We are a consumer brand that sells small racing drones and has them made under contract. Our customers are pilots who race indoors through video goggles, among people and furniture. They need a one-cell, 65 mm "whoop": a quadcopter with guarded propellers and a forward camera, which they can crash all evening and mend at the kitchen table. Motors, propellers, frame and canopy are sold as spares, so each must change with a small screwdriver and no soldering.

It must work with what pilots own: 2.4 GHz radios, 5.8 GHz analog goggles, a USB micro-B lead and 300 mAh stick cells. The flight electronics must use the common 25.5 mm square mounting pattern, so that replacement boards fit. The cell goes in by hand, with no loose strap or band. Pilots steepen the camera as they get faster.

| Target or limit | Value |
|---|---|
| Yearly volume | 30,000 |
| Motor to motor, diagonal | 65 mm |
| Length and width | 90 mm at most |
| Mass without cell | 22 g at most |
| Cell | one lithium polymer, 8 g, 11 mm wide, 6.0 to 6.5 mm thick, 66 mm long |
| Full-throttle power | 50 W at 3.8 V |
| Full-throttle thrust | 1.12 N in all |
| Hover on one cell | 3 minutes at least |
| Camera angle above level | 25° to 45°, steps of 10° at most |
| Cell retention | 40 g knock along its length |
| Drop, with cell | 2 m onto a hard floor, any attitude |
| Factory cost without cell | 45 US dollars at most |

**Design reasoning**

**What the brief asks of the structure**

With its cell the craft may weigh 22 + 8 = 30 g. Flight loads are small: 1.12 N over four rotors is 0.28 N each. Crashes govern. A 30 g craft falling 2 m brings 0.030 × 9.81 × 2 = 0.59 J to whichever edge lands first. A 40 g knock pushes the cell along its cradle with 0.008 × 40 × 9.81 = 3.1 N.

**Fitting four rotors round one board**

1. *Rotor places.* A 65 mm diagonal puts the motors on a 46 mm square, at (±23, ±23).

2. *Board turned 45°.* The 25.5 mm pattern leads to a board 28.5 mm square. Set square to the craft, its corners would reach 20.2 mm toward motors that stand 32.5 mm from the centre. That leaves 12.4 mm, and a guard ring needs 17.55 mm. Turned 45°, the board shows its flat sides to the motors and leaves 18.3 mm.

3. *31 mm propellers.* A 35 mm propeller with the same guard needs 19.55 mm, so its ring would cut into the board's edge. The 31 mm size clears it. The craft is then 46 + 35.1 = 81.1 mm wide.

4. *One board for everything.* Separate flight and motor-drive boards are easier to lay out. A second bare 0.8 mm board adds 28.5² × 0.8 × 0.00185 = 1.2 g, plus connectors and another assembly run. The mass limit would allow that, but the cost limit decides for one 1.6 mm FR4 board with parts on both faces.

**Thrust from 3.8 V**

5. *Direct drive.* A 31 mm disc giving 0.28 N moves air at √(0.28 / (2 × 1.2 × 0.000755)) = 12.4 m/s, which takes 3.5 W of ideal power. The propeller has three blades of 0.8 inch pitch and is driven at 55,000 rpm. A 14,000 KV winding would need 55,000 / 14,000 = 3.9 V of back-EMF alone, more than the 3.8 V at full throttle. I take a bought 0702 motor of 28,000 KV, which needs 2.0 V.

6. *Torque.* 50 W at 3.8 V is 13.2 A, or at most 3.3 A a motor. At 0.34 mN m per ampere that is 1.1 mN m. The motor is rated for 1.0 and peaks at 1.7, so full throttle is for bursts. Shaft power is about 0.0011 × 5,760 = 6.3 W, so the propeller must turn 55 % of it into useful flow.

7. *Bearings.* Each 1 mm shaft runs in two brass bushings at π × 0.001 × 917 = 2.9 m/s. They are part of the bought motor and change with it.

**A frame that bends in a crash**

8. *One polypropylene moulding.* Screwed-on guards would add joints where crashes strike. Rings, motor pads, board posts and cradle are therefore one piece. Polypropylene is light and gives way in a knock before it cracks. At 30,000 a year injection moulding suits it.

9. *Guards.* The ring wall is about 0.85 mm, with a lip at the top. Blade tips clear it by about 0.85 mm. The motor pads lie 12.8 mm below the ring tops, so that the propeller hubs end 0.1 mm under them. On pads 1.2 mm higher the hubs would stand 1.1 mm above the rings, and the inner blades about 0.7 mm, where they can cut a hand or face. Higher rings could meet the canopy's side legs at steep tilts. Three arms leave each motor pad and fork, so six ribs hold each ring. Bridges join neighbouring rings, and webs inside them carry the board posts.

10. *No slides in the frame's mould.* The cradle has straps below the cell and bars above it. They are staggered: the straps end 5.85 mm from the middle and the bars' shoes begin at 9.4 mm. Each is formed by a plain half of the mould. This serves the cost aim.

**Holding a cell whose thickness varies**

11. *Sprung shoes.* A plain box that takes a 6.5 mm cell leaves a 6.0 mm one loose. Two shoes come down to 5.7 mm above the straps, so they press by 0.3 to 0.8 mm; rails and bars are the spring. I estimate a sliding force of 6 N for a 6.2 mm cell, and in proportion 3.6 N for a 6.0 mm one. Ramps of 30° lead the cell in.

**Keeping vibration from the gyro**

12. *Silicone grommets.* The motors turn at 917 revolutions a second. The board hangs in four waisted grommets on the frame's posts. The canopy's feet squeeze the rubber by 0.3 mm, then stop on the posts.

**Tilting the camera without a hinge**

13. *The canopy flexes.* A hinged bracket adds parts and grams on top of the craft. Instead, the canopy is a 1 mm polypropylene strip structure, and its rear strap has four holes and a tapered slot. The pilot removes the rear screw, draws the strap over its post and refits the screw. The settings come to about 20°, 28°, 34°, 39° and 46° or more. The front leg is the shortest, with about 7 mm free between collar and foot. Going from 20° to 50° strains its surface by about 0.5 × 0.52 / 7 = 3.7 %, and more beside the leg's slot. Polypropylene yields at about 8 %, but repeated resetting is to be tested.

14. *A leaning front screw.* At the lowest camera angle, an upright 2 mm driver would run about 1 mm into the lens collar. The front screw leans 8° forward, and the driver passes.

**Making**

- Frame: moulded with 0.6° draft, parted at the ring tops. The front pilot hole is drilled afterwards, because it leans.
- Canopy: moulded with two slides, for the collar and for the back of the face plate.
- Main board: etched, placed and reflowed.
- Receiver aerial: 0.45 mm enamelled copper wire, about 31 mm long, a quarter wave at 2.4 GHz.
- Bought: motors, propellers, camera, video antenna, grommets, screws, sockets and plugs.

**Leads**

- Each motor has three 0.55 mm leads, ending in a 1.25 mm pitch plug under the board. The sockets sit 2 mm off the diagonals so that the plugs pass the cradle.
- The camera's three wires have slack for the whole tilt.
- The video coax rises through the canopy's rear window. A keyhole there grips the antenna's 2.3 mm tail.
- The battery plug is rated 9 A, 15 A at peak, against 13.2 A.

**Assembly and service**

1. Set the motors on their pads, with three M1.4 screws each from below.
2. Solder the battery lead to the board, fit the grommets and press the board over the posts.
3. Plug in the motors from below.
4. Push the camera into the canopy, then fit the antenna.
5. Lower the canopy onto the cones of the side posts. Drive the side screws, then the front, then the rear.
6. Press on the coax plug. Solder the camera leads and the aerial.
7. Press on the propellers, with each shaft backed through the hole in its pad.

A motor changes with its propeller, three screws and one plug. A propeller is levered off with the screwdriver and pressed on; the force is to be tested. A frame or canopy changes with screws, plugs and press fits; the camera stays wired to the board and is pushed out of the old canopy.

**Check against the brief**

| Target | Verdict |
|---|---|
| 30,000 a year | mouldings met, 500 hours for each mould at a minute a shot; assembly time has to be worked out |
| 65 mm diagonal | met, 65.05 mm |
| 90 mm length and width | met, 81.1 mm |
| 22 g | met, 19.3 g |
| Cell size | to be tested; 11.5 mm cradle, 0.3 to 0.8 mm pinch, so a 6.5 mm cell slides at about 9.6 N and takes more to push up the ramps by hand |
| 50 W at 3.8 V | to be tested; above the motors' continuous rating, and missed if the pins need a cap below 3.3 A a motor |
| 1.12 N | to be tested with the current capped; would be 4.2 times the 27.3 g craft's weight |
| 3 minutes | to be tested; 0.3 Ah × 60 / 4 A = 4.5 minutes, with the 4 A an estimate |
| 25° to 45° | to be tested; the angles, the clearance under the sinking legs and the front leg's strain are estimates |
| 40 g knock | to be tested; 3.6 N against 3.1 N with the thinnest cell; if creep eats that margin, the shoes must come lower |
| 2 m drop | to be tested |
| Spares without soldering | to be tested; the old canopy must come off the camera within the reach of its leads, the shortest about 26 mm |
| 45 dollars | not costed; parts and assembly must be priced; served by the single board, the slide-free frame mould and the hingeless tilt |
| Pilots' radios, goggles, USB lead | both antennas and a micro-B socket are drawn; links to be tested, radio protocols to be named by the buyer |
| Replacement boards | pattern met, posts 25.5 mm apart; their plugs must be checked against the cradle |

Weak spot that must be settled before the craft is released for sale:

- The motor plugs' pins are sold for 1 A and, uncapped, carry about 3.3 A at full throttle, and up to 5 A while a motor speeds up. Soldered leads would break the no-solder rule, so the board caps each motor's current at what the pins carry without overheating, even with a jammed rotor. Tests must still find that value; a low cap costs thrust, and 1 A would leave 4 × 3.8 = 15 W. If it falls below 3.3 A, plugs and sockets with stronger pins must be fitted. The manual asks for the same cap on a replacement board.

Weak spots that stay open:
- Fingers can still reach the propellers from above, as on other whoops. The buyer must be asked whether flying among people calls for bars across the rings.
- The lens's lower edge stands about 0.5 mm proud of its collar, which must be lengthened there. The front screw must then lean further, or its driver touches the longer collar.
- There is no switch or fuse; the battery plug isolates the craft. Nothing breaks a short circuit on the board, so a fuse that carries 13.2 A has to be worked out.


design.py (build123d, millimetres) builds the pieces and their assembly, and ends with product, the parts list, where each made piece names the folder of its shop programs. Its other words: bodies: what moves as one, the first standing still; joins: how the copies of a body hold; joints: a tree, each at 0 in the pose drawn; holds_by: the pair that keeps a setting, or hand, or load; flexible: thin and springy; cables: drawn only; order: each copy with the way it comes from, and how far; show: about six seconds of the product at work; flexes: a piece that bends as the hinge; yearly: how many are made in a year; spec: the ratings, loads, sizes and flows of such a product; drives: what moves each axis; tools: tool points with their payload; balances: it walks, flies, swims or balances. Part 1 of 2:

FILE: design.py
"""65 mm one-cell FPV whoop. +X is the craft's left, the nose points to -Y, the cradle stands on z = 0."""
import copy
import math

from build123d import *


# Layout
MOTOR_XY = 23  # 46 mm between neighbouring axes, 65 mm across
BOARD_PITCH = 25.5  # whoop board pattern, turned 45 degrees
POST_R = BOARD_PITCH / math.sqrt(2)
# Rotor number: side in x, side in y, spin seen from above (+1 anticlockwise), angle of the first blade
ROTORS = {1: (-1, 1, 1, 46), 2: (-1, -1, -1, 51), 3: (1, 1, -1, 100), 4: (1, -1, 1, 44)}

# Frame
DRAFT = 0.6
RING_TOP, RING_BOTTOM = 16.5, 13.1
RING_BORE_R, RING_WALL, RING_FLARE = 16.3, 0.85, 0.25
LIP_R, LIP_W, LIP_H = 17.55, 0.6, 0.5
PAD_BOTTOM, PAD_TOP = 2.6, 3.7  # low enough that the propeller hubs end under the ring tops
PAD_R, PAD_HOLE_D = 3.4, 2.6
ARM_W, LUG_PAD_D, FORK_R, FORK_ANGLE, FORK_BLEND = 2.4, 3.8, 9.4, 34, 1.5
RIB_W = 1.4
RIB_UNDER = [(8.6, PAD_BOTTOM), (13.1, 4.9), (17.45, RING_BOTTOM - 0.3)]  # radius and height of the ribs' lower edge
RIB_OVER = [(8.4, PAD_TOP), (12, 5.6), (RING_BORE_R - 0.02, RING_BOTTOM - 0.3)]  # and of their upper edge
BRIDGE_R, BRIDGE_T, BRIDGE_CAP, BRIDGE_BOTTOM, BRIDGE_BLEND = 26.7, 0.95, 1.25, 13.3, 1.2
WEB_T, WEB_HALF, WEB_DIP, WEB_RISE, WEB_DIP_R = 1.3, 7, 3.2, 5.8, 0.8
WEB_BOTTOM, WEB_END, WEB_SWELL, WEB_SWELL_END = 9.5, 11.1, 1.3, 4.8  # the web reaches lowest, and is as wide as the seat, under its post, and narrows toward the rings
POST_SEAT, POST_SEAT_D, POST_D, POST_PILOT = 11, 4.2, 2.8, 1.1
SPIGOT_H, SPIGOT_CONE = 0.4, 25  # the side posts end in cones, which centre the canopy's feet
FRONT_LEAN, FRONT_PIVOT, FRONT_PILOT_L = 8, 1.3, 3.6  # the front screw leans forward, so that a straight driver passes the lens
CELL_W, CELL_H = 11, 6.2  # a 1S 300 mAh stick cell, 6 to 6.5 thick
CRADLE_W, CRADLE_H, CRADLE_WALL, FLOOR_T = CELL_W + 0.5, CELL_H + 0.4, 0.85, 0.9
# A shoe under each bar presses the cell on the straps with 8 N, so that it slides at 6 N and a thin one at 4; rails and bars are the spring
SHOE_W, SHOE_Y, SHOE_FLAT, SHOE_RAMP, CELL_GRIP = 7, 12, 0.8, 2.2, 0.5
LEAD_IN, STRAP_RAMP, MOUTH_RAMP = 30, 1.1, 1.1  # angle and lengths of the ramps that lead the cell in
STRAP_Y, STRAP_W, STRAP_LIP, STRAP_LIP_W = 4.3, 1.7, 0.7, 9
RAIL_BOTTOM = 4.9
BAR_BOTTOM = FLOOR_T + CRADLE_H
BAR_TOP = BAR_BOTTOM + 1
LEG_X, LEG_T, LEG_Y, LEG_W, LEG_ROUND, LEG_BLEND = 8.1, 1.7, 11.2, 2.5, 2.6, 1
BOARD_ROOM, BOARD_ROOM_Z = 29.4, 9  # the legs step back for the board and its sockets

# Main board and its grommets
BOARD_SIDE, BOARD_T = 28.5, 1.6
BOARD_EAR_R, BOARD_NOTCH_D, BOARD_MOUTH = 2.6, 3.7, 3
GROMMET_D, GROMMET_FLANGE, GROMMET_CROWN = 4.7, 1.3, 2.3  # the tall side is up: the side legs sink when the camera is tilted, and stay clear of the board and the video lead
GROMMET_BORE, GROMMET_SQUEEZE = POST_D - 0.2, 0.3  # stretched on its post, and pressed down by the canopy's foot
BOARD_Z = POST_SEAT + GROMMET_FLANGE
BOARD_TOP = BOARD_Z + BOARD_T
POST_TOP = BOARD_TOP + GROMMET_CROWN
GROMMET_H = POST_TOP - POST_SEAT + GROMMET_SQUEEZE
SOCKET_R, SOCKET_ASIDE, SOCKET_PITCH, SOCKET_HOLE = 13.1, 2, 1.25, 0.5  # PicoBlade 53047, three pins, under each edge, set toward the side posts so that the plugs pass the cradle
SOCKET_L, SOCKET_W, SOCKET_H, SOCKET_OFFSET, SOCKET_FLOOR = 5.5, 3.2, 4.2, 0.45, 1.2
PLUG_L, PLUG_W, PLUG_H, PLUG_KEY, SOCKET_PIN_D = 4.2, 2.3, 4, 1.6, 0.4  # the nose of a PicoBlade 51021; its grip flange is as large as the socket
USB_X, USB_L, USB_W, USB_H, USB_LEG_PITCH, USB_LEG_HOLE = 13.1, 7.5, 2.45, 5, 7.2, 1  # upright micro-B under the left corner; its two shell legs are soldered through the board
BATTERY_PADS, BATTERY_HOLE = {"plus": (-5.4, 12.1), "minus": (5.4, 12.1)}, 1.5
CAMERA_PADS = {"yellow": (-3, -14.6), "black": (-4.5, -13.1), "red": (-6, -11.6)}
AERIAL_PAD = (8.2, 3.6)
COAX_AT, COAX_H, COAX_RING_D, COAX_AXIS_H, COAX_PLUG_L = (0, -7.7), 1.25, 2, 1.9, 3.2  # U.FL

# Canopy; its outlines are drawn at the feet's level, as seen along the face plate, the way the mould opens
CANOPY_T, CANOPY_EDGE = 1, 0.25
TILT = 20  # of the lens above level, with the screw in the last hole of the rear strap
TILT_MOST, TILT_ROOT = 50, -7  # with the screw in the narrow end of the strap's slot; the legs bend so far below the lens axis
PLATE_AT = (-10.9, 28.9)  # y and z where the lens axis meets the middle of the face plate
PLATE_HALF, PLATE_SPLIT, PLAN_FRONT = 7, -4, -17
BEVEL_W, BEVEL_DEPTH = 0.8, 0.35  # along both sides of the face plate
SHOULDER = [(PLATE_HALF, 5.5), (4.6, 7.2), (3.5, 9.9)]  # half width, and height above the lens axis
FOOT_Z = POST_TOP + CANOPY_T / 2
FOOT_R, FOOT_BLEND, FOOT_HOLE_W, FOOT_HOLE_L = 2.2, 1.5, 1.5, 1.9
HOOP_RISE, HOOP_R, HOOP_HALF = 17.1, 6.3, 3.5
STRAP_KNEE, STRAP_KNEE_R, STRAP_HEEL, STRAP_HEEL_R = (8.9, 20.8), 8, 15.7, 2.5
STRAP_EDGE = [(3, 4.3), (HOOP_HALF, -1.5), (HOOP_HALF, -11.5), (PLATE_HALF, -13.5)]  # half width and y, from the rear foot forward
TILT_HOLES, TILT_PITCH = 4, 2.6
TOP_WINDOW_W, TOP_WINDOW_SILL, TOP_WINDOW_L = 4.7, 6.5, 8.3
STRAP_SLOT = (2.9, 1.7, 2, 8.4, 0.7)  # width at the front and at the rear, from y, to y, corner radius
AERIAL_WINDOW = [(2.45, -5.3), (2.45, -2.4), (0, -1)]  # half width and y
CLIP_Y, CLIP_D, CLIP_TRAVEL = -0.9, 2.3, 2.9  # the window funnels into a keyhole with a throat of 1.9, into which the antenna's tail snaps
CURL_R, TONGUE_R, TONGUE_LEAN, TONGUE_HALF, TONGUE_TIP = 5.5, 0.9, 0.3, 2.8, -22.2
TONGUE_SLOT_W, TONGUE_SLOT_L, TONGUE_SLOT_AT, TONGUE_SLOT_FLARE = 1.3, 3.9, -9.2, 14
ARCH_HALF, ARCH_TOP = 4, 22
SIDE_LEG_OUTER = [(9.2, PLAN_FRONT), (9.7, -10.4), (11.6, -7.6)]  # x and y of the side legs' edges, toward the foot
SIDE_LEG_INNER = [(9.6, -4.5), (7, -9), (ARCH_HALF, -12.6)]
SIDE_LEG_FLARE = [(PLATE_HALF, 24.5), (7.6, 21.5), (9.4, 18.6)]  # x and z of their edge, seen from ahead
SIDE_SLOTS, SIDE_SLOT_W = [((7.6, -11), (10.3, -6.5)), ((11.7, -4.9), (14.8, -2.4))], 1.1
COLLAR_D, COLLAR_L, COLLAR_HOOD, COLLAR_BLEND = 11.2, 6.5, 8, 0.6
LENS_D = 9.5
LENS_PLAY, LENS_RIB_W = 0.25, 1.2
LENS_RIBS = {90: 0, 210: 0.15, 330: 0.15}  # angle and interference; the collar's wall springs between the ribs, so that 15 N pushes the lens in
KEY_T, KEY_H, KEY_PLAY = 0.8, 1.2, 0.1  # two keys on the back of the face plate keep the camera level

# Propeller, a bought 1208 three-blade: 31 mm, 0.8 inch pitch; z from the top of the hub
PROP_R, HUB_H, HUB_D, HUB_CAP_D, HUB_CAP_H, BLADES = 15.5, 4.6, 4.3, 5.4, 0.5, 3
SHAFT_D, PROP_HOLE = 1, 0.7  # the shaft's end stops under the hub's cap
PROP_BORE, PROP_LEAD_IN = SHAFT_D - 0.01, 0.3  # a round press bore for the 1 mm shaft
BLADE_EDGE, BLADE_CAMBER = 0.12, 0.05
# Along the blade; y and z of the leading edge; y and z of the trailing edge; depth in the middle
BLADE_ROWS = [(1, 1.3, -0.85, -1.1, -4.1, 1.1), (2.4, 2.3, -0.75, -1.05, -3.9, 0.9), (4, 3.6, -0.6, -0.95, -3.4, 0.7),
              (6.4, 4.7, -0.45, -0.75, -3, 0.55), (9, 4.85, -0.8, -0.65, -2.9, 0.45), (11.5, 4.25, -1.5, -0.8, -2.95, 0.4),
              (13.5, 3.15, -2.05, -1.05, -3.1, 0.35), (14.8, 2, -2.45, -1.15, -3.15, 0.3), (PROP_R - 0.03, 0.8, -2.75, -0.8, -3.1, 0.2)]

# Motor 0702; z from its mounting face
MOUNT_CIRCLE, MOUNT_D, MOUNT_PITCH, MOUNT_CLEAR = 6.6, 1.4, 0.3, 1.6  # three M1.4 on a 6.6 mm circle
LUG_D, LUG_T, BASE_HUB_D = 2.6, 1.4, 4.2
TUBE_D, TUBE_TOP, BUSH_D, BUSH_L, BUSH_PLAY = 2.6, 4.9, 1.8, 1.5, 0.03
STATOR_D, STATOR_H, STATOR_Z, TEETH, TOOTH_W, YOKE_D, SHOE_T, SLOT_GAP = 7, 2, 2.5, 9, 0.6, 3.4, 0.25, 0.5
COIL_END = 0.55
BELL_D, BELL_BOTTOM, BELL_TOP, FLUX_WALL, CAP_T, SPOKES, SPOKE_W = 9.3, 1.9, 6, 0.35, 0.6, 5, 0.9
POLES, AIR_GAP, MAGNET_H, MAGNET_ARC = 12, 0.15, 2.6, 25
BOSS_D, BOSS_TIP_D, BOSS_TOP, SHAFT_STUD, SHAFT_TAIL = 2.8, 1.5, 8.1, 4.1, 0.8
WASHER_D, WASHER_T, END_PLAY, CLIP_T, GROOVE_D = 2, 0.2, 0.05, 0.2, 0.7
TERMINAL_R, TERMINAL_W, TERMINAL_Z, TERMINAL_T = 6.4, 3.4, 0.8, 0.4
TERMINAL_PADS = [(-TERMINAL_R, y) for y in (-0.9, 0, 0.9)]
POTTING_L, POTTING_H = 1.6, 1.2  # black glue over the leads' joints
PROP_Z = PAD_TOP + BOSS_TOP + HUB_H

# Screws, cross recess
CANOPY_SCREW_D, CANOPY_SCREW_L, CANOPY_SCREW_HEAD = 1.4, 4, 3.3
MOTOR_SCREW_L, MOTOR_SCREW_HEAD = 2.5, 2.3

# Camera; z along the lens axis from the middle of the face plate
LENS_FRONT, LENS_HEAD_L, LENS_THREAD_D, LENS_MOUTH_D = 6.3, 3.6, 7, 7.4
LENS_REAR, GLASS_SEAT, GROUP_D = -2.6, 4.9, 4.8
HOLDER_W, SENSOR_Z = 9, -5
BLOCK_W, BLOCK_H, BLOCK_T = 11, 6, 1.4
EAR_AT, EAR_D, EAR_H = (-4.7, 5.5), 2.8, 2.6  # two screw bosses, on one diagonal
CAMERA_W, CAMERA_H, CAMERA_T = 12.4, 14, 0.8
CAMERA_LEADS = {"yellow": (-5, -5.2), "black": (-3.7, -5.2), "red": (-2.4, -5.2)}

# Antennas and leads, as they are bent by hand
ANTENNA_WAY, ANTENNA_OUT = (-4, 10, 12), 3.2  # from the keyhole in the rear strap to the sleeve
SLEEVE_D, SLEEVE_L, NECK_D, NECK_L, WHIP_D, WHIP_L, TAIL_D, TAIL_L = 4.6, 11, 3.1, 5.3, 0.3, 8.2, 2.3, 4.8
AERIAL_D, AERIAL_BEND_R = 0.45, 3
AERIAL_PATH = [(*AERIAL_PAD, BOARD_TOP), (*AERIAL_PAD, 16.2), (5, 3.8, 23), (4.6, 4.4, 33), (-0.8, 6.9, 38), (-2.5, 7.7, 41.2)]
BATTERY_PLUG_AT, BATTERY_PLUG_WAY = (-5.3, 22, 4.6), (1, -4, 1)
BATTERY_PLUG_W, BATTERY_PLUG_T, BATTERY_PLUG_L, BATTERY_PIN_PITCH = 5.4, 2.8, 7.5, 2
MOTOR_LEAD_D, CAMERA_LEAD_D, BATTERY_LEAD_D, COAX_D = 0.55, 0.8, 1.6, 1.3
LEAD_COLOURS = {"red": "#c8281a plastic", "yellow": "#c9a815 plastic", "black": "black rubber"}
# Front and rear motor leads: outward from the motor's axis, aside from the cradle, and height
MOTOR_LOOPS = {-1: [(-9.9, 0.4, 4.3), (-13, 1, 2.2), (-17.3, 0.9, 2.9)], 1: [(-9.7, 1.4, 5.6), (-13.4, 3.8, 5.2), (-17.6, 3.3, 4.4)]}
COAX_LOOP = [(0.3, -0.3, 18), (0.9, 1.5, 23)]
CAMERA_LOOPS = {"yellow": [(-5.6, -3.4, 19.9), (-7.3, -3.7, 16.5), (-10.1, -7.4, 15.7), (-9.4, -10.8, 16.4), (-5.1, -13.4, 17.7)],
                "black": [(-5.8, 0.4, 21.1), (-11.1, -3.4, 18.3), (-5, -9.2, 19.7), (-3.6, -11.3, 18.2)],
                "red": [(-2.2, -1, 18.7), (-6.7, 0.1, 17.5), (-8.6, -3.7, 18.2), (-5.2, -7.7, 19.1), (-4.6, -10.2, 17.8)]}
BATTERY_EXITS = {"plus": (1, 0, -1), "minus": (0, 0.5, -1)}
# The battery leads are 46 long, enough to turn into the end of a centred 66 mm cell; with no cell in, their plug is tucked under the tail
BATTERY_LOOPS = {"plus": [(-0.2, 15.8, 7.9), (7.9, 20.3, 4.7), (7.3, 28.9, 6.8), (-1.2, 30.3, 6)],
                 "minus": [(6.7, 18.1, 6.8), (9.1, 27.5, 8.7), (3.3, 33, 8.1), (-2.8, 30.5, 3.8)]}

UP = (Align.CENTER, Align.CENTER, Align.MIN)
DOWN = (Align.CENTER, Align.CENTER, Align.MAX)
TAPER = math.tan(math.radians(DRAFT))
RAMP = math.tan(math.radians(LEAD_IN))
POSTS = [Rot(0, 0, 90 * k) * Pos(POST_R, 0) for k in range(4)]  # left, rear, right, front
FOOT_SEATS = [*[post * Pos(0, 0, POST_TOP) for post in POSTS[:3]], Pos(0, -POST_R, POST_TOP - FRONT_PIVOT) * Rot(FRONT_LEAN, 0, 0) * Pos(0, 0, FRONT_PIVOT)]
DUCTS = {n: Pos(sx * MOTOR_XY, sy * MOTOR_XY) * Rot(0, 0, math.degrees(math.atan2(sy, sx))) for n, (sx, sy, _, _) in ROTORS.items()}


def polar(radius, angle):
    return radius * math.cos(math.radians(angle)), radius * math.sin(math.radians(angle))


def at(place, *point):
    return tuple((place * Pos(*point)).position)


def way(place, *direction):
    return tuple(Vector(at(place, *direction)) - place.position)


def turned(*points):
    """A solid of revolution about Z from its (radius, z) outline."""
    with BuildPart() as part:
        with BuildSketch(Plane.XZ):
            Polygon(*points, align=None)
        revolve(axis=Axis.Z)
    return part.part


# ---------------------------------------------------------------- frame
def bowl_curve(points, out=0.0, down=0.0):
    """Two tangent arcs that leave the pad level and rise to the ring."""
    a, b, c = [(r + out, z - down) for r, z in points]
    first = Edge.make_tangent_arc(a, (1, 0), b)
    return [first, Edge.make_tangent_arc(b, first % 1, c)]


def duct_room(grow=0.0, top=RING_TOP + 1):
    """The room that a ring and its ribs keep free round the propeller."""
    floor, throat = PAD_TOP - grow, (RING_BORE_R + RING_FLARE + grow, RING_TOP - 0.9)
    mouth = (LIP_R - LIP_W + grow, RING_TOP)
    with BuildPart() as room:
        with BuildSketch(Plane.XZ):
            with BuildLine():
                curve = bowl_curve(RIB_OVER, grow, grow)
                add(curve)
                wall = Line(curve[1] @ 1, throat)
                TangentArc(throat, mouth, tangent=wall % 1)
                Polyline(mouth, (mouth[0], top), (0, top), (0, floor), curve[0] @ 0)
            make_face()
        revolve(axis=Axis.Z)
    return room.part.rotate(Axis.Z, 60)


def duct():
    """Guard ring, motor pad and three forked arms; +X points away from the craft's middle."""
    with BuildPart() as bowl:
        with BuildSketch(Plane.XZ):
            with BuildLine():
                add(bowl_curve(RIB_UNDER))
                Polyline(RIB_UNDER[-1], (LIP_R - 0.08, RING_TOP - LIP_H / 2), (0, RING_TOP - LIP_H / 2), (0, PAD_BOTTOM), RIB_UNDER[0])
            make_face()
        revolve(axis=Axis.Z)
    fork, tip = Vector(FORK_R, 0), Vector(polar(LIP_R, FORK_ANGLE))
    along = (tip - fork).normalized()
    end, aside = tip + along * 2, along.rotate(Axis.Z, 90) * (RIB_W / 2)
    crotch = fork + aside + along * ((ARM_W / 2 - aside.Y) / along.Y)
    half = [(end - aside, 0.2), (end + aside, 0.2), (crotch, FORK_BLEND), (Vector(PAD_R + 2.4, ARM_W / 2), 4), (Vector(PAD_R + 0.4, LUG_PAD_D / 2 + 0.1), 4)]
    arm = [*[(Vector(p.X, -p.Y), r) for p, r in half[::-1]], (fork + Vector(RIB_W / 2 / along.Y, 0), 2 * FORK_BLEND), *half, (Vector(polar(PAD_R - 0.4, 60)), 2)]
    with BuildPart() as part:
        with BuildSketch(Plane.XY.offset(RING_TOP)):
            with BuildLine():
                FilletPolyline(*[p.rotate(Axis.Z, 120 * k) for k in range(3) for p, _ in arm], radius=[r for _, r in arm] * 3, close=True)
            make_face()
        extrude(amount=RING_TOP, dir=(0, 0, -1), taper=DRAFT)
        add(bowl.part, rotation=(0, 0, 60), mode=Mode.INTERSECT)
        outside = RING_BORE_R + RING_WALL
        add(turned((RING_BORE_R - 0.5, RING_BOTTOM), (outside, RING_BOTTOM), (outside + RING_FLARE, RING_TOP - LIP_H - 0.3),
                   (LIP_R - 0.03, RING_TOP - LIP_H), (LIP_R, RING_TOP), (RING_BORE_R - 0.5, RING_TOP)))
        add(duct_room(), mode=Mode.SUBTRACT)
        with Locations((0, 0, PAD_BOTTOM)):
            Cylinder(PAD_HOLE_D / 2, 4, mode=Mode.SUBTRACT)  # room for the shaft's clip
            with PolarLocations(MOUNT_CIRCLE / 2, 3):
                Cylinder(MOUNT_CLEAR / 2, 4, mode=Mode.SUBTRACT)
    return part.part


def bridge_plan(width, ring_r):
    """A strip between the two rings on the +X side, blended into them."""
    with BuildSketch(mode=Mode.PRIVATE) as plan:
        with Locations((BRIDGE_R, 0)):
            Rectangle(width, MOTOR_XY)
        with Locations((MOTOR_XY, MOTOR_XY), (MOTOR_XY, -MOTOR_XY)):
            Circle(ring_r, mode=Mode.ADD)
        fillet(plan.vertices().sort_by_distance((BRIDGE_R, 0))[:4], BRIDGE_BLEND)
        with Locations((MOTOR_XY, MOTOR_XY), (MOTOR_XY, -MOTOR_XY)):
            Circle(RING_BORE_R + RING_WALL / 2 - 0.1, mode=Mode.SUBTRACT)
        with Locations((BRIDGE_R, 0)):
            Rectangle(width + 4 * BRIDGE_BLEND, MOTOR_XY, mode=Mode.INTERSECT)
    return plan.sketch


def bridge_and_web():
    """What joins two rings on the +X side: the outer bridge, and the web that carries a board post."""
    with BuildPart() as web:
        with BuildSketch(Plane.XY.offset(RING_TOP)) as plan:
            with Locations((POST_R, 0)):
                half = [(WEB_T / 2, -WEB_HALF), (WEB_T / 2, -WEB_SWELL_END), (POST_SEAT_D / 2, -WEB_SWELL), (POST_SEAT_D / 2, WEB_SWELL), (WEB_T / 2, WEB_SWELL_END), (WEB_T / 2, WEB_HALF)]
                Polygon(*half, *[(-x, -y) for x, y in half], align=None)
            fillet([v for v in plan.vertices() if abs(v.Y) < WEB_HALF - 1], 2)
        extrude(amount=WEB_BOTTOM - 1 - RING_TOP, taper=DRAFT)
        with BuildSketch(Plane.YZ.offset(POST_R)):
            half = [(WEB_DIP, WEB_BOTTOM), (WEB_HALF + 1, WEB_END), (WEB_HALF + 1, RING_TOP + 1)]
            Polygon(*half, *[(-y, z) for y, z in half[::-1]], align=None)
        extrude(amount=POST_SEAT_D, both=True, mode=Mode.INTERSECT)
        add(web_dip(), mode=Mode.SUBTRACT)
    wall, cap = bridge_plan(BRIDGE_T, RING_BORE_R + RING_WALL - 0.05), bridge_plan(BRIDGE_CAP, LIP_R - 0.05)
    with BuildPart() as part:
        extrude(Pos(0, 0, RING_TOP - LIP_H) * wall, amount=RING_TOP - LIP_H - BRIDGE_BOTTOM, dir=(0, 0, -1), taper=DRAFT)
        extrude(Pos(0, 0, RING_TOP) * cap, amount=LIP_H, dir=(0, 0, -1))
        add(web.part)
    return part.part


def web_dip(sink=0.0):
    """The notch in a web that the board's corner lies in."""
    with BuildPart(mode=Mode.PRIVATE) as dip:
        with BuildSketch(Plane.YZ.offset(POST_R)) as side:
            half = [(WEB_DIP, POST_SEAT - sink), (WEB_RISE, RING_TOP - sink), (WEB_RISE, RING_TOP + 1)]
            Polygon(*half, *[(-y, z) for y, z in half[::-1]], align=None)
            fillet(side.vertices().group_by(Axis.Y)[0], WEB_DIP_R)
        extrude(amount=POST_SEAT_D / 2 + 0.3, both=True)
    return dip.part


def spigot():
    """The cone on a side post, and its seat under the canopy's foot."""
    root = POST_D / 2 - TAPER * (POST_TOP - POST_SEAT)
    return turned((0, 0), (root, 0), (root - SPIGOT_H * math.tan(math.radians(SPIGOT_CONE)), SPIGOT_H), (0, SPIGOT_H))


def board_post(k):
    """It carries a grommet, and its top is the seat of one of the canopy's feet."""
    with BuildPart() as part:
        with Locations(POSTS[k] * Pos(0, 0, POST_SEAT)):
            Cone(POST_D / 2, POST_D / 2 - TAPER * GROMMET_H, GROMMET_H, align=UP)
        split(bisect_by=Plane(FOOT_SEATS[k]), keep=Keep.BOTTOM)
        if k % 2:
            chamfer(part.faces().sort_by(Axis.Z)[-1].edges(), 0.15)
        else:
            with Locations(FOOT_SEATS[k]):
                add(spigot())
    return part.part


def cell_way(sink=0.0):
    """The room over a strap's floor, whose outer edge runs down as a ramp."""
    inner, lip = STRAP_Y - STRAP_W / 2, STRAP_Y + STRAP_W / 2 + STRAP_LIP
    top = FLOOR_T - sink
    with BuildPart(mode=Mode.PRIVATE) as room:
        with BuildSketch(Plane.YZ):
            Polygon((0, top - 0.3 * RAMP), (inner, top - 0.3 * RAMP), (inner + 0.3, top), (lip - STRAP_RAMP, top), (lip, top - STRAP_RAMP * RAMP),
                    (lip + 1, top - STRAP_RAMP * RAMP), (lip + 1, BAR_TOP + 1), (0, BAR_TOP + 1), align=None)
        extrude(amount=CRADLE_W, both=True)
    return room.part


def strap():
    """A loop under the cell; a lip on its floor and a flared wing on each side lead the cell in."""
    inside, outside = CRADLE_W / 2, CRADLE_W / 2 + CRADLE_WALL
    inner, outer = STRAP_Y - STRAP_W / 2, STRAP_Y + STRAP_W / 2
    lip = outer + STRAP_LIP
    with BuildPart() as room:
        with BuildSketch(Plane.XY.offset(RAIL_BOTTOM)):
            Rectangle(CRADLE_W, 2 * LEG_Y)
        extrude(amount=-RAIL_BOTTOM, taper=DRAFT)
        add(cell_way(), mode=Mode.INTERSECT)
    with BuildPart() as part:
        with BuildSketch(Plane.XY.offset(RAIL_BOTTOM)):
            half = [(outside, inner), (outside, lip), (inside + STRAP_LIP * RAMP, lip), (inside - 0.05, outer), (STRAP_LIP_W / 2, outer), (STRAP_LIP_W / 2 - 0.3, lip)]
            Polygon(*half, *[(-x, y) for x, y in half[::-1]], align=None)
        extrude(amount=-RAIL_BOTTOM, taper=DRAFT)
        add(room.part, mode=Mode.SUBTRACT)
    return part.part


def cradle():
    """Two yokes that hang from the rings, two rails between them, and two straps under the cell."""
    inside, outside, lean = CRADLE_W / 2, CRADLE_W / 2 + CRADLE_WALL, TAPER * (RING_TOP - RAIL_BOTTOM)
    mouth, sole = LEG_Y + LEG_W, FLOOR_T + CELL_H - CELL_GRIP
    with BuildPart() as yoke:
        with BuildSketch(Plane.XZ) as front:
            Polygon((0, BAR_BOTTOM), (inside, BAR_BOTTOM), (inside, RAIL_BOTTOM), (LEG_X + LEG_T - lean, RAIL_BOTTOM), (LEG_X + LEG_T, RING_TOP),
                    (LEG_X, RING_TOP), (LEG_X - lean, BAR_TOP), (0, BAR_TOP), align=None)
            fillet(front.vertices().sort_by_distance((LEG_X + LEG_T, RAIL_BOTTOM))[0], LEG_ROUND)
            fillet(front.vertices().sort_by_distance((LEG_X, BAR_TOP))[0], LEG_BLEND)
            mirror(about=Plane.YZ)
        extrude(amount=-2 * LEG_Y)
        with BuildSketch(Plane.YZ) as side:
            Polygon((LEG_Y + lean, RAIL_BOTTOM), (mouth - lean, RAIL_BOTTOM), (mouth, RING_TOP), (LEG_Y, RING_TOP), align=None)
            fillet(side.vertices().sort_by_distance((mouth, RAIL_BOTTOM))[0], LEG_BLEND)
        extrude(amount=2 * LEG_X, both=True, mode=Mode.INTERSECT)
        with BuildSketch(Plane.XY.offset(BOARD_ROOM_Z)):
            Rectangle(BOARD_ROOM, BOARD_ROOM, rotation=45)
        extrude(amount=RING_TOP, taper=-DRAFT, mode=Mode.SUBTRACT)
        with BuildSketch(Plane.XY.offset(BAR_BOTTOM)):
            half = [(inside, mouth - MOUTH_RAMP), (inside + MOUTH_RAMP * RAMP, mouth)]
            Polygon(*half, *[(-x, y) for x, y in half[::-1]], align=None)
        extrude(amount=-BAR_BOTTOM, mode=Mode.SUBTRACT)
        with BuildSketch(Plane.YZ):
            heel, toe = SHOE_Y + SHOE_FLAT / 2, SHOE_Y - SHOE_FLAT / 2
            Polygon((toe, sole), (heel, sole), (mouth - 2 * lean, BAR_BOTTOM), (mouth - 2 * lean, BAR_TOP), (toe - SHOE_RAMP, BAR_TOP), (toe - SHOE_RAMP, sole + SHOE_RAMP * RAMP), align=None)
        extrude(amount=SHOE_W / 2, both=True)
    loop = strap()
    with BuildPart() as part:
        add(yoke.part)
        with BuildSketch(Plane.XZ):
            flare = TAPER * (BAR_TOP - RAIL_BOTTOM)
            Polygon((inside, RAIL_BOTTOM), (outside, RAIL_BOTTOM), (outside + flare, BAR_TOP), (inside + flare, BAR_TOP), align=None)
            mirror(about=Plane.YZ)
        extrude(amount=-LEG_Y - 0.4)
        add(loop)
        mirror(about=Plane.XZ)
    return part.part


def make_frame():
    ring, link, tray, room = duct(), bridge_and_web(), cradle(), duct_room(grow=0.1)
    posts = [board_post(k) for k in range(4)]
    with BuildPart() as frame:
        with PolarLocations(0, 4):
            add(link)
        add([tray, *posts])
        with Locations(*[post * Pos(0, 0, WEB_BOTTOM) for post in POSTS[:3]]):
            Cylinder(POST_PILOT / 2, RING_TOP, align=UP, mode=Mode.SUBTRACT)  # each screw forms its own thread
        with Locations(FOOT_SEATS[3]):
            Cylinder(POST_PILOT / 2, FRONT_PILOT_L, align=DOWN, mode=Mode.SUBTRACT)
        with Locations(*DUCTS.values()):
            add(room, mode=Mode.SUBTRACT)
        add([copy.deepcopy(ring).moved(place) for place in DUCTS.values()])
    return frame.part


# ---------------------------------------------------------------- canopy
def on_plate(rise):
    """y and z in the middle of the face plate, so far above the lens axis."""
    return PLATE_AT[0] + rise * math.sin(math.radians(TILT)), PLATE_AT[1] + rise * math.cos(math.radians(TILT))


PLATE_FOOT = on_plate((FOOT_Z - PLATE_AT[1]) / math.cos(math.radians(TILT)))
LENS = Plane((0, *PLATE_AT), x_dir=(1, 0, 0), z_dir=(0, -math.cos(math.radians(TILT)), math.sin(math.radians(TILT))))
# Middle lines of the canopy's three bands, seen from the side: corners and their radii
SPINE = ([(POST_R + 4, FOOT_Z), (STRAP_HEEL, FOOT_Z), STRAP_KNEE, on_plate(HOOP_RISE), on_plate(PLATE_SPLIT)], [STRAP_HEEL_R, STRAP_KNEE_R, HOOP_R])
CURL = ([on_plate(PLATE_SPLIT), PLATE_FOOT, (4, FOOT_Z)], [CURL_R])
FRONT_FOOT = [at(FOOT_SEATS[3], 0, y + POST_R, CANOPY_T / 2)[1:] for y in (PLATE_FOOT[0] - TONGUE_LEAN, -POST_R, TONGUE_TIP - 1)]  # heel, screw and toe
TONGUE = ([on_plate(PLATE_SPLIT), on_plate(PLATE_SPLIT - 1), FRONT_FOOT[0], FRONT_FOOT[2]], [10, TONGUE_R])
STRAP_SLOPE = Vector(0, *on_plate(HOOP_RISE)) - Vector(0, *STRAP_KNEE)
CLIP_AT = Axis((0, CLIP_Y, FOOT_Z), LENS.y_dir).intersect(Axis((0, *STRAP_KNEE), STRAP_SLOPE))


def prism(plan, direction):
    """An outline at the feet's level, drawn out through the whole canopy."""
    return Solid.extrude(plan.face().moved(Pos(0, 0, FOOT_Z) * Pos(direction * -2)), direction * 30)


def band(line, outline):
    """A strip of the canopy's thickness along that middle line, trimmed to an outline, with round edges."""
    middle = FilletPolyline(*[(0, *corner) for corner in line[0]], radius=line[1])
    with BuildPart() as part:
        with BuildSketch(Plane.YZ):
            with BuildLine():
                FilletPolyline(*line[0], radius=line[1])
            trace(line_width=CANOPY_T)
        extrude(amount=POST_R + 4, both=True)
        add(outline, mode=Mode.INTERSECT)
        lengthwise = part.edges() - part.edges().filter_by(Axis.X)
        fillet([e for e in lengthwise if all(middle.distance_to((0, (e @ u).Y, (e @ u).Z)) > 0.49 * CANOPY_T for u in (0, 0.5, 1))], CANOPY_EDGE)
    return part.part


def strap_slot():
    front, rear, start, end, radius = STRAP_SLOT
    with BuildSketch(mode=Mode.PRIVATE) as slot:
        Polygon((-front / 2, start), (front / 2, start), (rear / 2, end), (-rear / 2, end), align=None)
        fillet(slot.vertices(), radius)
    return slot.sketch


def aerial_window():
    with BuildSketch(mode=Mode.PRIVATE) as window:
        Polygon(*AERIAL_WINDOW, *[(-x, y) for x, y in AERIAL_WINDOW[-2::-1]], align=None)
        fillet(window.vertices().group_by(Axis.Y)[0], 1.9)
        fillet([v for v in window.vertices() if v.Y > AERIAL_WINDOW[1][1] - 0.1], 1.2)
    return window.sketch


def rear_strap():
    """From the rear foot over the hoop and down the face plate."""
    with BuildSketch() as plan:
        with BuildLine():
            FilletPolyline((FOOT_R, POST_R), *STRAP_EDGE[:-1], (PLATE_HALF + 1, STRAP_EDGE[-1][1]), radius=[8, 8, 0.5])
            Polyline((PLATE_HALF + 1, STRAP_EDGE[-1][1]), (PLATE_HALF + 1, PLAN_FRONT), (0, PLAN_FRONT), (0, POST_R + FOOT_R))
            RadiusArc((0, POST_R + FOOT_R), (FOOT_R, POST_R), FOOT_R)
        make_face()
        fillet(plan.vertices().sort_by_distance((FOOT_R, POST_R))[0], FOOT_BLEND)
        mirror(about=Plane.YZ)
        add([strap_slot(), aerial_window()], mode=Mode.SUBTRACT)
        with Locations(*[(0, POST_R - k * TILT_PITCH) for k in range(TILT_HOLES)]):
            SlotOverall(FOOT_HOLE_L, FOOT_HOLE_W, rotation=90, mode=Mode.SUBTRACT)
    with BuildSketch() as keyhole:
        with Locations((0, CLIP_Y)):
            Circle(CLIP_D / 2)
    strip = band(SPINE, prism(plan.sketch, LENS.y_dir))
    with BuildPart() as part:
        add(strip)
        add(prism(keyhole.sketch, LENS.y_dir), mode=Mode.SUBTRACT)
        with BuildSketch(LENS.offset(1)):
            with BuildLine():
                top = (SHOULDER[-1][0] - 0.4, SHOULDER[-1][1] + 1)
                FilletPolyline((PLATE_HALF, PLATE_SPLIT - 1), *SHOULDER[:-1], top, radius=[1.5, 3])
                Polyline(top, (PLATE_HALF + 2, top[1]), (PLATE_HALF + 2, PLATE_SPLIT - 1), (PLATE_HALF, PLATE_SPLIT - 1))
            make_face()
            mirror(about=Plane.YZ)
        extrude(amount=-HOOP_R - 3, dir=LENS.z_dir, mode=Mode.SUBTRACT)
        with BuildSketch(LENS.offset(1)):
            with Locations((0, TOP_WINDOW_SILL)):
                RectangleRounded(TOP_WINDOW_W, HOOP_R, 0.6, align=(Align.CENTER, Align.MIN))
        extrude(amount=-TOP_WINDOW_L - 1, mode=Mode.SUBTRACT)
    return part.part


def side_legs():
    """They curl back under the face plate and sweep out to the side posts."""
    front, back = Vector(POST_R, 0) + Vector(polar(FOOT_R, -60)), Vector(POST_R, 0) + Vector(polar(FOOT_R, 130))
    with BuildSketch() as plan:
        with BuildLine():
            FilletPolyline(*SIDE_LEG_OUTER, front, radius=[3, 8])
            ThreePointArc(front, (POST_R + FOOT_R, 0), back)
            FilletPolyline(back, *SIDE_LEG_INNER, radius=[8, 6])
            Polyline(SIDE_LEG_INNER[-1], (0, SIDE_LEG_INNER[-1][1]), (0, PLAN_FRONT), SIDE_LEG_OUTER[0])
        make_face()
        fillet([plan.vertices().sort_by_distance(corner)[0] for corner in (front, back)], FOOT_BLEND)
        for start, end in SIDE_SLOTS:
            SlotCenterPoint((Vector(start) + Vector(end)) / 2, end, SIDE_SLOT_W, mode=Mode.SUBTRACT)
        with Locations((POST_R, 0)):
            SlotOverall(FOOT_HOLE_L, FOOT_HOLE_W, rotation=90, mode=Mode.SUBTRACT)
        mirror(about=Plane.YZ)
    strip, flare = band(CURL, prism(plan.sketch, LENS.y_dir)), leg_flare()
    with BuildPart() as part:
        add(strip)
        add(flare, mode=Mode.SUBTRACT)
        with BuildSketch(Plane.XZ):
            with Locations((0, ARCH_TOP)):
                RectangleRounded(2 * ARCH_HALF, 10, 0.8, align=(Align.CENTER, Align.MAX))
        extrude(amount=POST_R, mode=Mode.SUBTRACT)
    return part.part


def front_leg():
    with BuildSketch() as plan:
        with BuildLine():
            half = [(TONGUE_HALF, PLATE_AT[0]), (TONGUE_HALF, -13.8), (FOOT_R, -16), (FOOT_R - 0.1, -POST_R - 1.2)]
            FilletPolyline(*half, (0, TONGUE_TIP), *[(-x, y) for x, y in half[::-1]], radius=[3, 4, 2, 0.9, 2, 4, 3])
            Line((-TONGUE_HALF, PLATE_AT[0]), half[0])
        make_face()
    with BuildSketch() as hole:
        with Locations((0, FRONT_FOOT[1][0])):
            SlotOverall(FOOT_HOLE_L, FOOT_HOLE_W, rotation=90)
    strip = band(TONGUE, prism(plan.sketch, Vector(0, 0, 1)))
    with BuildPart() as part:
        add(strip)
        add(prism(hole.sketch, LENS.y_dir), mode=Mode.SUBTRACT)
    return part.part


def tongue_slot():
    with BuildPart(mode=Mode.PRIVATE) as slot:
        with BuildSketch(LENS.offset(-CANOPY_T / 2)):
            with Locations((0, TONGUE_SLOT_AT)):
                RectangleRounded(TONGUE_SLOT_W, TONGUE_SLOT_L, 0.5)
        extrude(amount=1.8 * CANOPY_T, taper=-TONGUE_SLOT_FLARE)
    return slot.part


def leg_flare():
    """What is taken off the side legs, seen from ahead, where they sweep out of the face plate."""
    low = SIDE_LEG_FLARE[-1]
    with BuildPart() as part:
        with BuildSketch(Plane.XZ.offset(8)):
            with BuildLine():
                Line((PLATE_HALF, PLATE_AT[1]), SIDE_LEG_FLARE[0])
                Spline(*SIDE_LEG_FLARE, tangents=[(0, -1), (1, -1)])
                Polyline(low, (low[0] + 3, low[1] - 0.8), (low[0] + 3, PLATE_AT[1]), (PLATE_HALF, PLATE_AT[1]))
            make_face()
            mirror(about=Plane.YZ)
        extrude(amount=8, dir=(0, -1, 0))
    return part.part


def collar():
    """About the lens axis; its top stands out as a hood, and a rib ties it to the face plate."""
    r, face = COLLAR_D / 2, CANOPY_T / 2
    with BuildPart() as part:
        with BuildSketch(Plane.XZ):
            with BuildLine():
                foot, wall = (r + COLLAR_BLEND, face - 0.1), (r + 0.08, face + 1.5 * COLLAR_BLEND)
                side = Line((r - 0.05, COLLAR_L + 1), wall)
                TangentArc(wall, foot, tangent=side % 1)
                Polyline(foot, (foot[0], -face), (0, -face), (0, COLLAR_L + 1), side @ 0)
            make_face()
        revolve(axis=Axis.Z)
        split(bisect_by=Plane(Pos(0, 0, COLLAR_L) * Rot(COLLAR_HOOD, 0, 0)), keep=Keep.BOTTOM)
        fillet(part.faces().sort_by(Axis.Z)[-1].edges(), CANOPY_EDGE)
        with BuildSketch(Plane.YZ):
            Polygon((r - 0.3, -0.3), (r + 0.8, -0.3), (r + 0.6, 1.8), (r - 0.3, 3.8), align=None)
        extrude(amount=0.45, both=True)
    return part.part


def camera_keys():
    """One on each side of the lens holder's block, with a lead-in."""
    inside, back = (BLOCK_W + KEY_PLAY) / 2, -CANOPY_T / 2
    with BuildPart() as part:
        with BuildSketch(Plane.XZ):
            Polygon((inside, 0), (inside, back - KEY_H + 0.5), (inside + 0.3, back - KEY_H), (inside + KEY_T - 0.1, back - KEY_H), (inside + KEY_T, 0), align=None)
            mirror(about=Plane.YZ)
        extrude(amount=BLOCK_H / 2, both=True)
    return part.part


def plate_bevels():
    with BuildPart() as part:
        with BuildSketch(Plane.XZ):
            start, slope = (PLATE_HALF - BEVEL_W, CANOPY_T / 2), BEVEL_DEPTH / BEVEL_W
            Polygon((start[0] - 0.2, start[1] + 0.2 * slope), (start[0] + 1.1, start[1] - 1.1 * slope), (start[0] + 1.1, start[1] + 0.2 * slope), align=None)
            mirror(about=Plane.YZ)
        extrude(amount=COLLAR_D, both=True)
    return part.part


def make_canopy():
    bands, barrel, keys, bevels, seat = [rear_strap(), side_legs(), front_leg()], collar(), camera_keys(), plate_bevels(), spigot()
    with BuildPart() as canopy:
        add(bands)
        add(tongue_slot(), mode=Mode.SUBTRACT)
        with Locations(LENS):
            add(bevels, mode=Mode.SUBTRACT)
            add([barrel, keys])
            add(lens_seat(), mode=Mode.SUBTRACT)
        with Locations(*FOOT_SEATS[::2]):
            add(seat, mode=Mode.SUBTRACT)
    return canopy.part


def lens_seat():
    """The collar's bore. The lens's head runs up the long ramps of the two lower ribs, which press it against the upper one."""
    lens, bore, neck = LENS_D / 2, (LENS_D + LENS_PLAY) / 2, LENS_FRONT - LENS_HEAD_L
    with BuildPart(mode=Mode.PRIVATE) as seat:
        with Locations((0, 0, -CANOPY_T)):
            Cylinder(bore, COLLAR_L + 3, align=UP)
        for angle, grip in LENS_RIBS.items():
            with BuildSketch(Plane.XZ.rotated((0, 0, angle))):
                Polygon((lens, -CANOPY_T), (bore + 0.02, -CANOPY_T), (bore + 0.02, LENS_FRONT - 0.6), (lens - grip, LENS_FRONT - 1.2), (lens - grip, neck + 0.5), align=None)
            extrude(amount=LENS_RIB_W / 2, both=True, mode=Mode.SUBTRACT)
    return seat.part


# ---------------------------------------------------------------- propellers
def camber_point(row, u, hand, lift=0.0):
    """A point of a blade's middle surface; u runs from 0 at the trailing edge to 1 at the leading edge."""
    x, y_lead, z_lead, y_trail, z_trail, _ = row
    bow = 4 * u * (1 - u) * BLADE_CAMBER * math.hypot(y_lead - y_trail, z_lead - z_trail)
    return Vector(x, hand * (y_trail + u * (y_lead - y_trail)), z_trail + u * (z_lead - z_trail) + bow + lift)


def blade(hand):
    sections = []
    for row in BLADE_ROWS:
        shape = [(0, 0), (0.2, 0.85), (0.5, 1), (0.8, 0.88), (1, 0)]
        back, face = ([camber_point(row, u, hand, side * (BLADE_EDGE + full * (row[-1] - BLADE_EDGE)) / 2) for u, full in shape] for side in (1, -1))
        along = [u for u, _ in shape]
        sections.append(Wire([Edge.make_spline(back, parameters=along), Edge.make_line(back[-1], face[-1]),
                              Edge.make_spline(face[::-1], parameters=along), Edge.make_line(face[0], back[0])]))
    return Solid.make_loft(sections)


def over_blade(hand, top=1.0):
    """All that lies above a blade's middle surface."""
    sections = []
    for row in BLADE_ROWS:
        line = [camber_point(row, u, hand) for u in (-0.06, 0.25, 0.5, 0.75, 1.06)]
        corners = [line[-1], Vector(line[-1].X, line[-1].Y, top), Vector(line[0].X, line[0].Y, top), line[0]]
        sections.append(Wire([Edge.make_spline(line, parameters=[0, 0.277, 0.5, 0.723, 1]), *(Edge.make_line(a, b) for a, b in zip(corners, corners[1:]))]))
    return Solid.make_loft(sections)


def hub_stem():
    return turned((0, -HUB_H), (HUB_D / 2 - 0.25, -HUB_H), (HUB_D / 2 - 0.05, 0.2 - HUB_H), (HUB_D / 2 + 0.05, -0.3), (0, -0.3))


def hub_cap():
    return turned((0, -HUB_H), (HUB_CAP_D / 2 + 0.06, -HUB_H), (HUB_CAP_D / 2, -0.15), (HUB_CAP_D / 2 - 0.15, 0), (0, 0))


def prop_bore():
    r = PROP_BORE / 2
    return turned((0, -HUB_H), (r + PROP_LEAD_IN, -HUB_H), (r, PROP_LEAD_IN - HUB_H), (r, -HUB_CAP_H), (PROP_HOLE / 2, -HUB_CAP_H), (PROP_HOLE / 2, 0), (0, 0))


def propeller(hand):
    """Three blades on a hub whose cap runs down to each blade's back as a gusset; hand +1 turns anticlockwise."""
    vane, above, cap, stem, bore = blade(hand), over_blade(hand), hub_cap(), hub_stem(), prop_bore()
    with BuildPart() as prop:
        with PolarLocations(0, BLADES):
            add(above)
        with Locations((0, 0, -HUB_CAP_H)):
            Cylinder(HUB_CAP_D, 1, align=UP)
        add(cap, mode=Mode.INTERSECT)
        add(stem)
        with PolarLocations(0, BLADES):
            add(vane)
        add(bore, mode=Mode.SUBTRACT)
    return prop.part


def make_propeller_ccw():
    return propeller(1)


def make_propeller_cw():
    return propeller(-1)


# ---------------------------------------------------------------- main board and what sits on it
SOCKETS = {n: Rot(0, 0, math.degrees(math.atan2(sy, sx))) * Pos(SOCKET_R, -sx * sy * SOCKET_ASIDE, BOARD_Z) for n, (sx, sy, _, _) in ROTORS.items()}
USB_LEGS = [(0, side * USB_LEG_PITCH / 2) for side in (-1, 1)]
SOCKET_PINS = [(0, k * SOCKET_PITCH) for k in (-1, 0, 1)]


def board_outline():
    with BuildSketch() as outline:
        Rectangle(BOARD_SIDE, BOARD_SIDE, rotation=45)
        with Locations(*POSTS):
            Circle(BOARD_EAR_R)
        fillet([v for v in outline.vertices() if Vector(v).length < POST_R], 1)
        with Locations(*POSTS):
            Circle(BOARD_NOTCH_D / 2, mode=Mode.SUBTRACT)
            Rectangle(2 * BOARD_EAR_R, BOARD_MOUTH, align=(Align.MIN, Align.CENTER), mode=Mode.SUBTRACT)
    return outline.sketch


def make_main_board():
    with BuildPart() as board:
        extrude(board_outline(), amount=BOARD_T)
        with BuildSketch():
            with Locations(*[at(place, *pin)[:2] for place in SOCKETS.values() for pin in SOCKET_PINS]):
                Circle(SOCKET_HOLE / 2)
            with Locations(*BATTERY_PADS.values()):
                Circle(BATTERY_HOLE / 2)
            with Locations((USB_X, 0)), Locations(*USB_LEGS):
                Circle(USB_LEG_HOLE / 2)
        extrude(amount=BOARD_T, mode=Mode.SUBTRACT)
    return board.part


def make_grommet():
    bore, waist, rim, top = GROMMET_BORE / 2, BOARD_NOTCH_D / 2, GROMMET_D / 2, GROMMET_H
    with BuildPart() as grommet:
        with BuildSketch(Plane.XZ) as section:
            Polygon((bore, 0), (rim, 0), (rim, GROMMET_FLANGE), (waist, GROMMET_FLANGE), (waist, GROMMET_FLANGE + BOARD_T),
                    (rim, GROMMET_FLANGE + BOARD_T), (rim, top), (bore, top), align=None)
            fillet(section.vertices().group_by(Axis.X)[-1], 0.35)
        revolve(axis=Axis.Z)
    return grommet.part


def make_motor_socket():
    """PicoBlade 53047 pattern; the origin is the middle pin on the board's underside."""
    with BuildPart() as socket:
        with Locations((-SOCKET_OFFSET, 0)):
            Box(SOCKET_W, SOCKET_L, SOCKET_H, align=DOWN)
        with Locations((-SOCKET_OFFSET, 0, -SOCKET_FLOOR)):
            Box(PLUG_W + 0.1, PLUG_L + 0.1, SOCKET_H, align=DOWN, mode=Mode.SUBTRACT)
            with Locations((-SOCKET_W / 2, 0)):
                Box(1, PLUG_KEY + 0.1, SOCKET_H, align=DOWN, mode=Mode.SUBTRACT)  # keyway
        with Locations(*[(*pin, BOARD_T + 0.4) for pin in SOCKET_PINS]):
            Cylinder(SOCKET_PIN_D / 2, BOARD_T + 0.4 + SOCKET_H - 0.8, align=DOWN)
    return socket.part


def make_motor_plug():
    with BuildPart() as plug:
        with Locations((-SOCKET_OFFSET, 0, -SOCKET_FLOOR)):
            Box(PLUG_W, PLUG_L, PLUG_H, align=DOWN)
            chamfer(plug.edges().group_by(Axis.Z)[-1], 0.25)
            with Locations((-PLUG_W / 2, 0, -0.5)):
                Box(0.7, PLUG_KEY, PLUG_H - 0.5, align=DOWN)
        with Locations((-SOCKET_OFFSET, 0, -SOCKET_H)):
            Box(SOCKET_W, SOCKET_L, SOCKET_FLOOR + PLUG_H - SOCKET_H, align=DOWN)  # grip flange
        with Locations(*SOCKET_PINS):
            Cylinder(SOCKET_PIN_D / 2, SOCKET_H - 0.6, align=DOWN, mode=Mode.SUBTRACT)
    return plug.part

def make_usb_socket():
    """USB micro-B receptacle, 6.9 x 1.85 inside; its wide side faces -X, so contact 1 lies at +Y. The origin lies between its legs on the board's underside."""
    with BuildPart() as socket:
        with BuildSketch() as shell:
            Rectangle(USB_W, USB_L)
            chamfer(shell.vertices().group_by(Axis.X)[-1], 0.9)
        extrude(amount=-USB_H)
        with BuildSketch(Plane.XY.offset(-USB_H)) as mouth:
            Rectangle(USB_W - 0.6, USB_L - 0.6)
            chamfer(mouth.vertices().group_by(Axis.X)[-1], 0.75)
            with Locations((-0.35, 0)):
                Rectangle(0.6, 5, mode=Mode.SUBTRACT)  # tongue
        extrude(amount=3.5, mode=Mode.SUBTRACT)
        with Locations(*USB_LEGS):
            Box(USB_LEG_HOLE - 0.3, 0.3, BOARD_T + 0.3, align=UP)
    return socket.part


def make_coax_socket():
    """U.FL receptacle."""
    with BuildPart() as socket:
        Box(2.6, 2.6, 0.35, align=UP)
        Cylinder(COAX_RING_D / 2, COAX_H, align=UP)
        with Locations((0, 0, 0.35)):
            Cylinder(COAX_RING_D / 2 - 0.2, COAX_H, align=UP, mode=Mode.SUBTRACT)
        Cylinder(0.25, COAX_H - 0.1, align=UP)
    return socket.part


def make_coax_plug():
    with BuildPart() as plug:
        with Locations((0, 0, 0.4)):
            Cylinder(1.3, 2, align=UP)
        with BuildSketch(Plane.XZ):
            with Locations((0, COAX_AXIS_H)):
                RectangleRounded(1.5, 1.3, 0.4)
        extrude(amount=-COAX_PLUG_L)
        Cylinder(COAX_RING_D / 2, COAX_H, align=UP, mode=Mode.SUBTRACT)
    return plug.part


def make_video_antenna():
    """Sleeve dipole in heat-shrink; z = 0 is the lower end of the sleeve."""
    top = SLEEVE_L + NECK_L
    with BuildPart() as antenna:
        with BuildSketch(Plane.XZ) as section:
            Polygon((0, -TAIL_L), (TAIL_D / 2, -TAIL_L), (TAIL_D / 2, -1.6), (SLEEVE_D / 2, 0), (SLEEVE_D / 2, SLEEVE_L - 1), (NECK_D / 2, SLEEVE_L + 1),
                    (NECK_D / 2, top), (NECK_D / 2 - 0.3, top), (NECK_D / 2 - 0.3, top - 2), (0, top - 2), align=None)
            fillet([v for v in section.vertices() if abs(abs(v.Y - SLEEVE_L) - 1) < 0.01], 2.5)
            fillet(section.vertices().sort_by_distance((SLEEVE_D / 2, 0))[0], 0.6)
        revolve(axis=Axis.Z)
        Cylinder(WHIP_D / 2, top + WHIP_L, align=UP)
    return antenna.part


def make_receiver_aerial():
    """A quarter wave of enamelled wire at 2.4 GHz."""
    with BuildPart() as aerial:
        with BuildLine() as path:
            FilletPolyline(*AERIAL_PATH, radius=AERIAL_BEND_R)
        with BuildSketch(Plane.XY.offset(AERIAL_PATH[0][2])):
            with Locations(AERIAL_PAD):
                Circle(AERIAL_D / 2)
        sweep(path=path.wire())
    return aerial.part


def make_battery_plug():
    """Keyed two-pin plug of the 2 mm family; the leads enter at z = 0."""
    with BuildPart() as plug:
        with BuildSketch():
            RectangleRounded(BATTERY_PLUG_W, BATTERY_PLUG_T, 1)
        extrude(amount=BATTERY_PLUG_L)
        with BuildSketch(Plane.XY.offset(BATTERY_PLUG_L)):
            RectangleRounded(BATTERY_PLUG_W - 0.8, BATTERY_PLUG_T - 0.8, 0.6)
            with Locations((BATTERY_PLUG_W / 2, BATTERY_PLUG_T / 2)):
                Rectangle(1.6, 1.6, rotation=45, mode=Mode.SUBTRACT)  # key
            with GridLocations(BATTERY_PIN_PITCH, 0, 2, 1):
                Circle(0.5, mode=Mode.SUBTRACT)
        extrude(amount=-4, mode=Mode.SUBTRACT)
    return plug.part


# ---------------------------------------------------------------- motor, a bought unit
def make_motor_base():
    with BuildPart() as base:
        with BuildSketch():
            Circle(BASE_HUB_D / 2)
            with PolarLocations(MOUNT_CIRCLE / 4, 3):
                SlotCenterToCenter(MOUNT_CIRCLE / 2, LUG_D)
        extrude(amount=LUG_T)
        Cylinder(YOKE_D / 2 - 0.1, STATOR_Z, align=UP)  # shoulder under the stator
        Cylinder(TUBE_D / 2, TUBE_TOP, align=UP)
        Cylinder(BUSH_D / 2, TUBE_TOP, align=UP, mode=Mode.SUBTRACT)
        with Locations((0, 0, BUSH_L)):
            add(turned((0.7, 0), (BUSH_D / 2 + 0.1, 0), (BUSH_D / 2 + 0.1, TUBE_TOP - 2 * BUSH_L), (0.7, TUBE_TOP - 2 * BUSH_L)))  # the bushings stop on this land
        with PolarLocations(MOUNT_CIRCLE / 2, 3):
            Cylinder(MOUNT_D / 2, LUG_T, align=UP, mode=Mode.SUBTRACT)
    return base.part


def ring(outer, inner, height):
    with BuildPart() as part:
        with BuildSketch():
            Circle(outer / 2)
            Circle(inner / 2, mode=Mode.SUBTRACT)
        extrude(amount=height)
    return part.part


def make_motor_bushing():
    return ring(BUSH_D, SHAFT_D + BUSH_PLAY, BUSH_L)


def make_thrust_washer():
    return ring(WASHER_D, SHAFT_D + 0.05, WASHER_T)


def make_shaft_clip():
    with BuildPart() as clip:
        add(ring(WASHER_D, GROOVE_D, CLIP_T))
        Box(WASHER_D, GROOVE_D - 0.15, 1, align=(Align.MIN, Align.CENTER, Align.CENTER), mode=Mode.SUBTRACT)
    return clip.part


def make_motor_stator():
    """Ten laminations of 0.2 mm as one stack."""
    with BuildPart() as stator:
        with BuildSketch(Plane.XY.offset(STATOR_Z)):
            Circle(STATOR_D / 2)
            Circle(STATOR_D / 2 - SHOE_T, mode=Mode.SUBTRACT)
            with PolarLocations(STATOR_D / 2, TEETH, 180 / TEETH):
                Rectangle(1, SLOT_GAP, mode=Mode.SUBTRACT)
            with PolarLocations(STATOR_D / 2 - SHOE_T / 2, TEETH):
                Rectangle(STATOR_D / 2 - 1, TOOTH_W, align=(Align.MAX, Align.CENTER))
            Circle(YOKE_D / 2)
            Circle(TUBE_D / 2, mode=Mode.SUBTRACT)
        extrude(amount=STATOR_H)
    return stator.part


def make_motor_winding():
    """Nine coils in three phases, linked under the stack."""
    inner, outer = YOKE_D / 2 + 0.05, STATOR_D / 2 - SHOE_T - 0.05
    with BuildPart() as winding:
        with BuildSketch(Plane.XZ):
            with Locations(((inner + outer) / 2, STATOR_Z + STATOR_H / 2)):
                RectangleRounded(outer - inner, STATOR_H + 2 * COIL_END, 0.4)
        revolve(axis=Axis.Z)
        with Locations((0, 0, STATOR_Z - COIL_END / 2)):
            with PolarLocations(STATOR_D / 4 + 0.5, TEETH, 180 / TEETH):
                Box(STATOR_D / 2, 0.2, 2 * STATOR_H, align=UP, mode=Mode.SUBTRACT)
        with Locations((0, 0, STATOR_Z)):
            with PolarLocations(STATOR_D / 4 + 0.5, TEETH):
                Box(STATOR_D / 2, TOOTH_W, STATOR_H, align=UP, mode=Mode.SUBTRACT)
    return winding.part


def make_motor_terminal():
    """The small board that the coils' ends and the three leads are soldered to."""
    with BuildPart() as terminal:
        with BuildSketch(Plane.XY.offset(TERMINAL_Z)) as plan:
            half = [(-1, 0.8), (-4, TERMINAL_W / 2), (-TERMINAL_R, TERMINAL_W / 2)]
            Polygon(*half, *[(x, -y) for x, y in half[::-1]], align=None)
            fillet(plan.vertices().group_by(Axis.X)[0], 0.5)
            Circle(BASE_HUB_D / 2, mode=Mode.SUBTRACT)
        extrude(amount=TERMINAL_T)
        with BuildSketch(Plane.XY.offset(TERMINAL_Z + TERMINAL_T)):
            with Locations((POTTING_L / 2 - TERMINAL_R, 0)):
                RectangleRounded(POTTING_L, TERMINAL_W, 0.5)
        extrude(amount=POTTING_H)
        fillet(terminal.faces().sort_by(Axis.Z)[-1].edges(), 0.45)
    return terminal.part


def make_bell_cap():
    under, rim = BELL_TOP - CAP_T, BELL_D / 2
    with BuildPart() as cap:
        add(turned((SHAFT_D / 2, TUBE_TOP + WASHER_T), (BOSS_D / 2 - 0.3, TUBE_TOP + WASHER_T), (BOSS_D / 2, under + 0.2), (rim - 0.8, under), (rim - 0.8, under - 0.4),
                   (rim - FLUX_WALL, under - 0.4), (rim - FLUX_WALL, under), (rim, under), (rim, BELL_TOP - 0.25), (rim - 0.25, BELL_TOP), (rim - 0.6, BELL_TOP),
                   (BOSS_D / 2, BELL_TOP + 0.4), (BOSS_TIP_D / 2 + 0.15, BELL_TOP + 0.9), (BOSS_TIP_D / 2, BOSS_TOP), (SHAFT_D / 2, BOSS_TOP)))
        with BuildSketch(Plane.XY.offset(under - 0.5)) as windows:
            Circle(rim - 0.5)
            Circle(BOSS_D / 2 + 0.1, mode=Mode.SUBTRACT)
            with PolarLocations(rim / 2, SPOKES):
                Rectangle(rim, SPOKE_W, mode=Mode.SUBTRACT)
            fillet(windows.vertices(), 0.35)
        extrude(amount=2.5, mode=Mode.SUBTRACT)
    return cap.part


def make_flux_ring():
    return ring(BELL_D, BELL_D - 2 * FLUX_WALL, BELL_TOP - CAP_T - BELL_BOTTOM)


def make_magnet():
    inner, outer = STATOR_D / 2 + AIR_GAP, BELL_D / 2 - FLUX_WALL
    with BuildPart() as magnet:
        with BuildSketch(Plane.XZ):
            with Locations(((inner + outer) / 2, STATOR_Z + STATOR_H / 2)):
                Rectangle(outer - inner, MAGNET_H)
        revolve(axis=Axis.Z, revolution_arc=MAGNET_ARC)
    return magnet.part


def make_motor_shaft():
    r, groove, top = SHAFT_D / 2, -END_PLAY - WASHER_T, BOSS_TOP + SHAFT_STUD
    return turned((0, -SHAFT_TAIL), (r - 0.1, -SHAFT_TAIL), (r, 0.1 - SHAFT_TAIL), (r, groove - CLIP_T), (GROOVE_D / 2, groove - CLIP_T), (GROOVE_D / 2, groove),
                  (r, groove), (r, top - 0.2), (r - 0.12, top), (0, top))
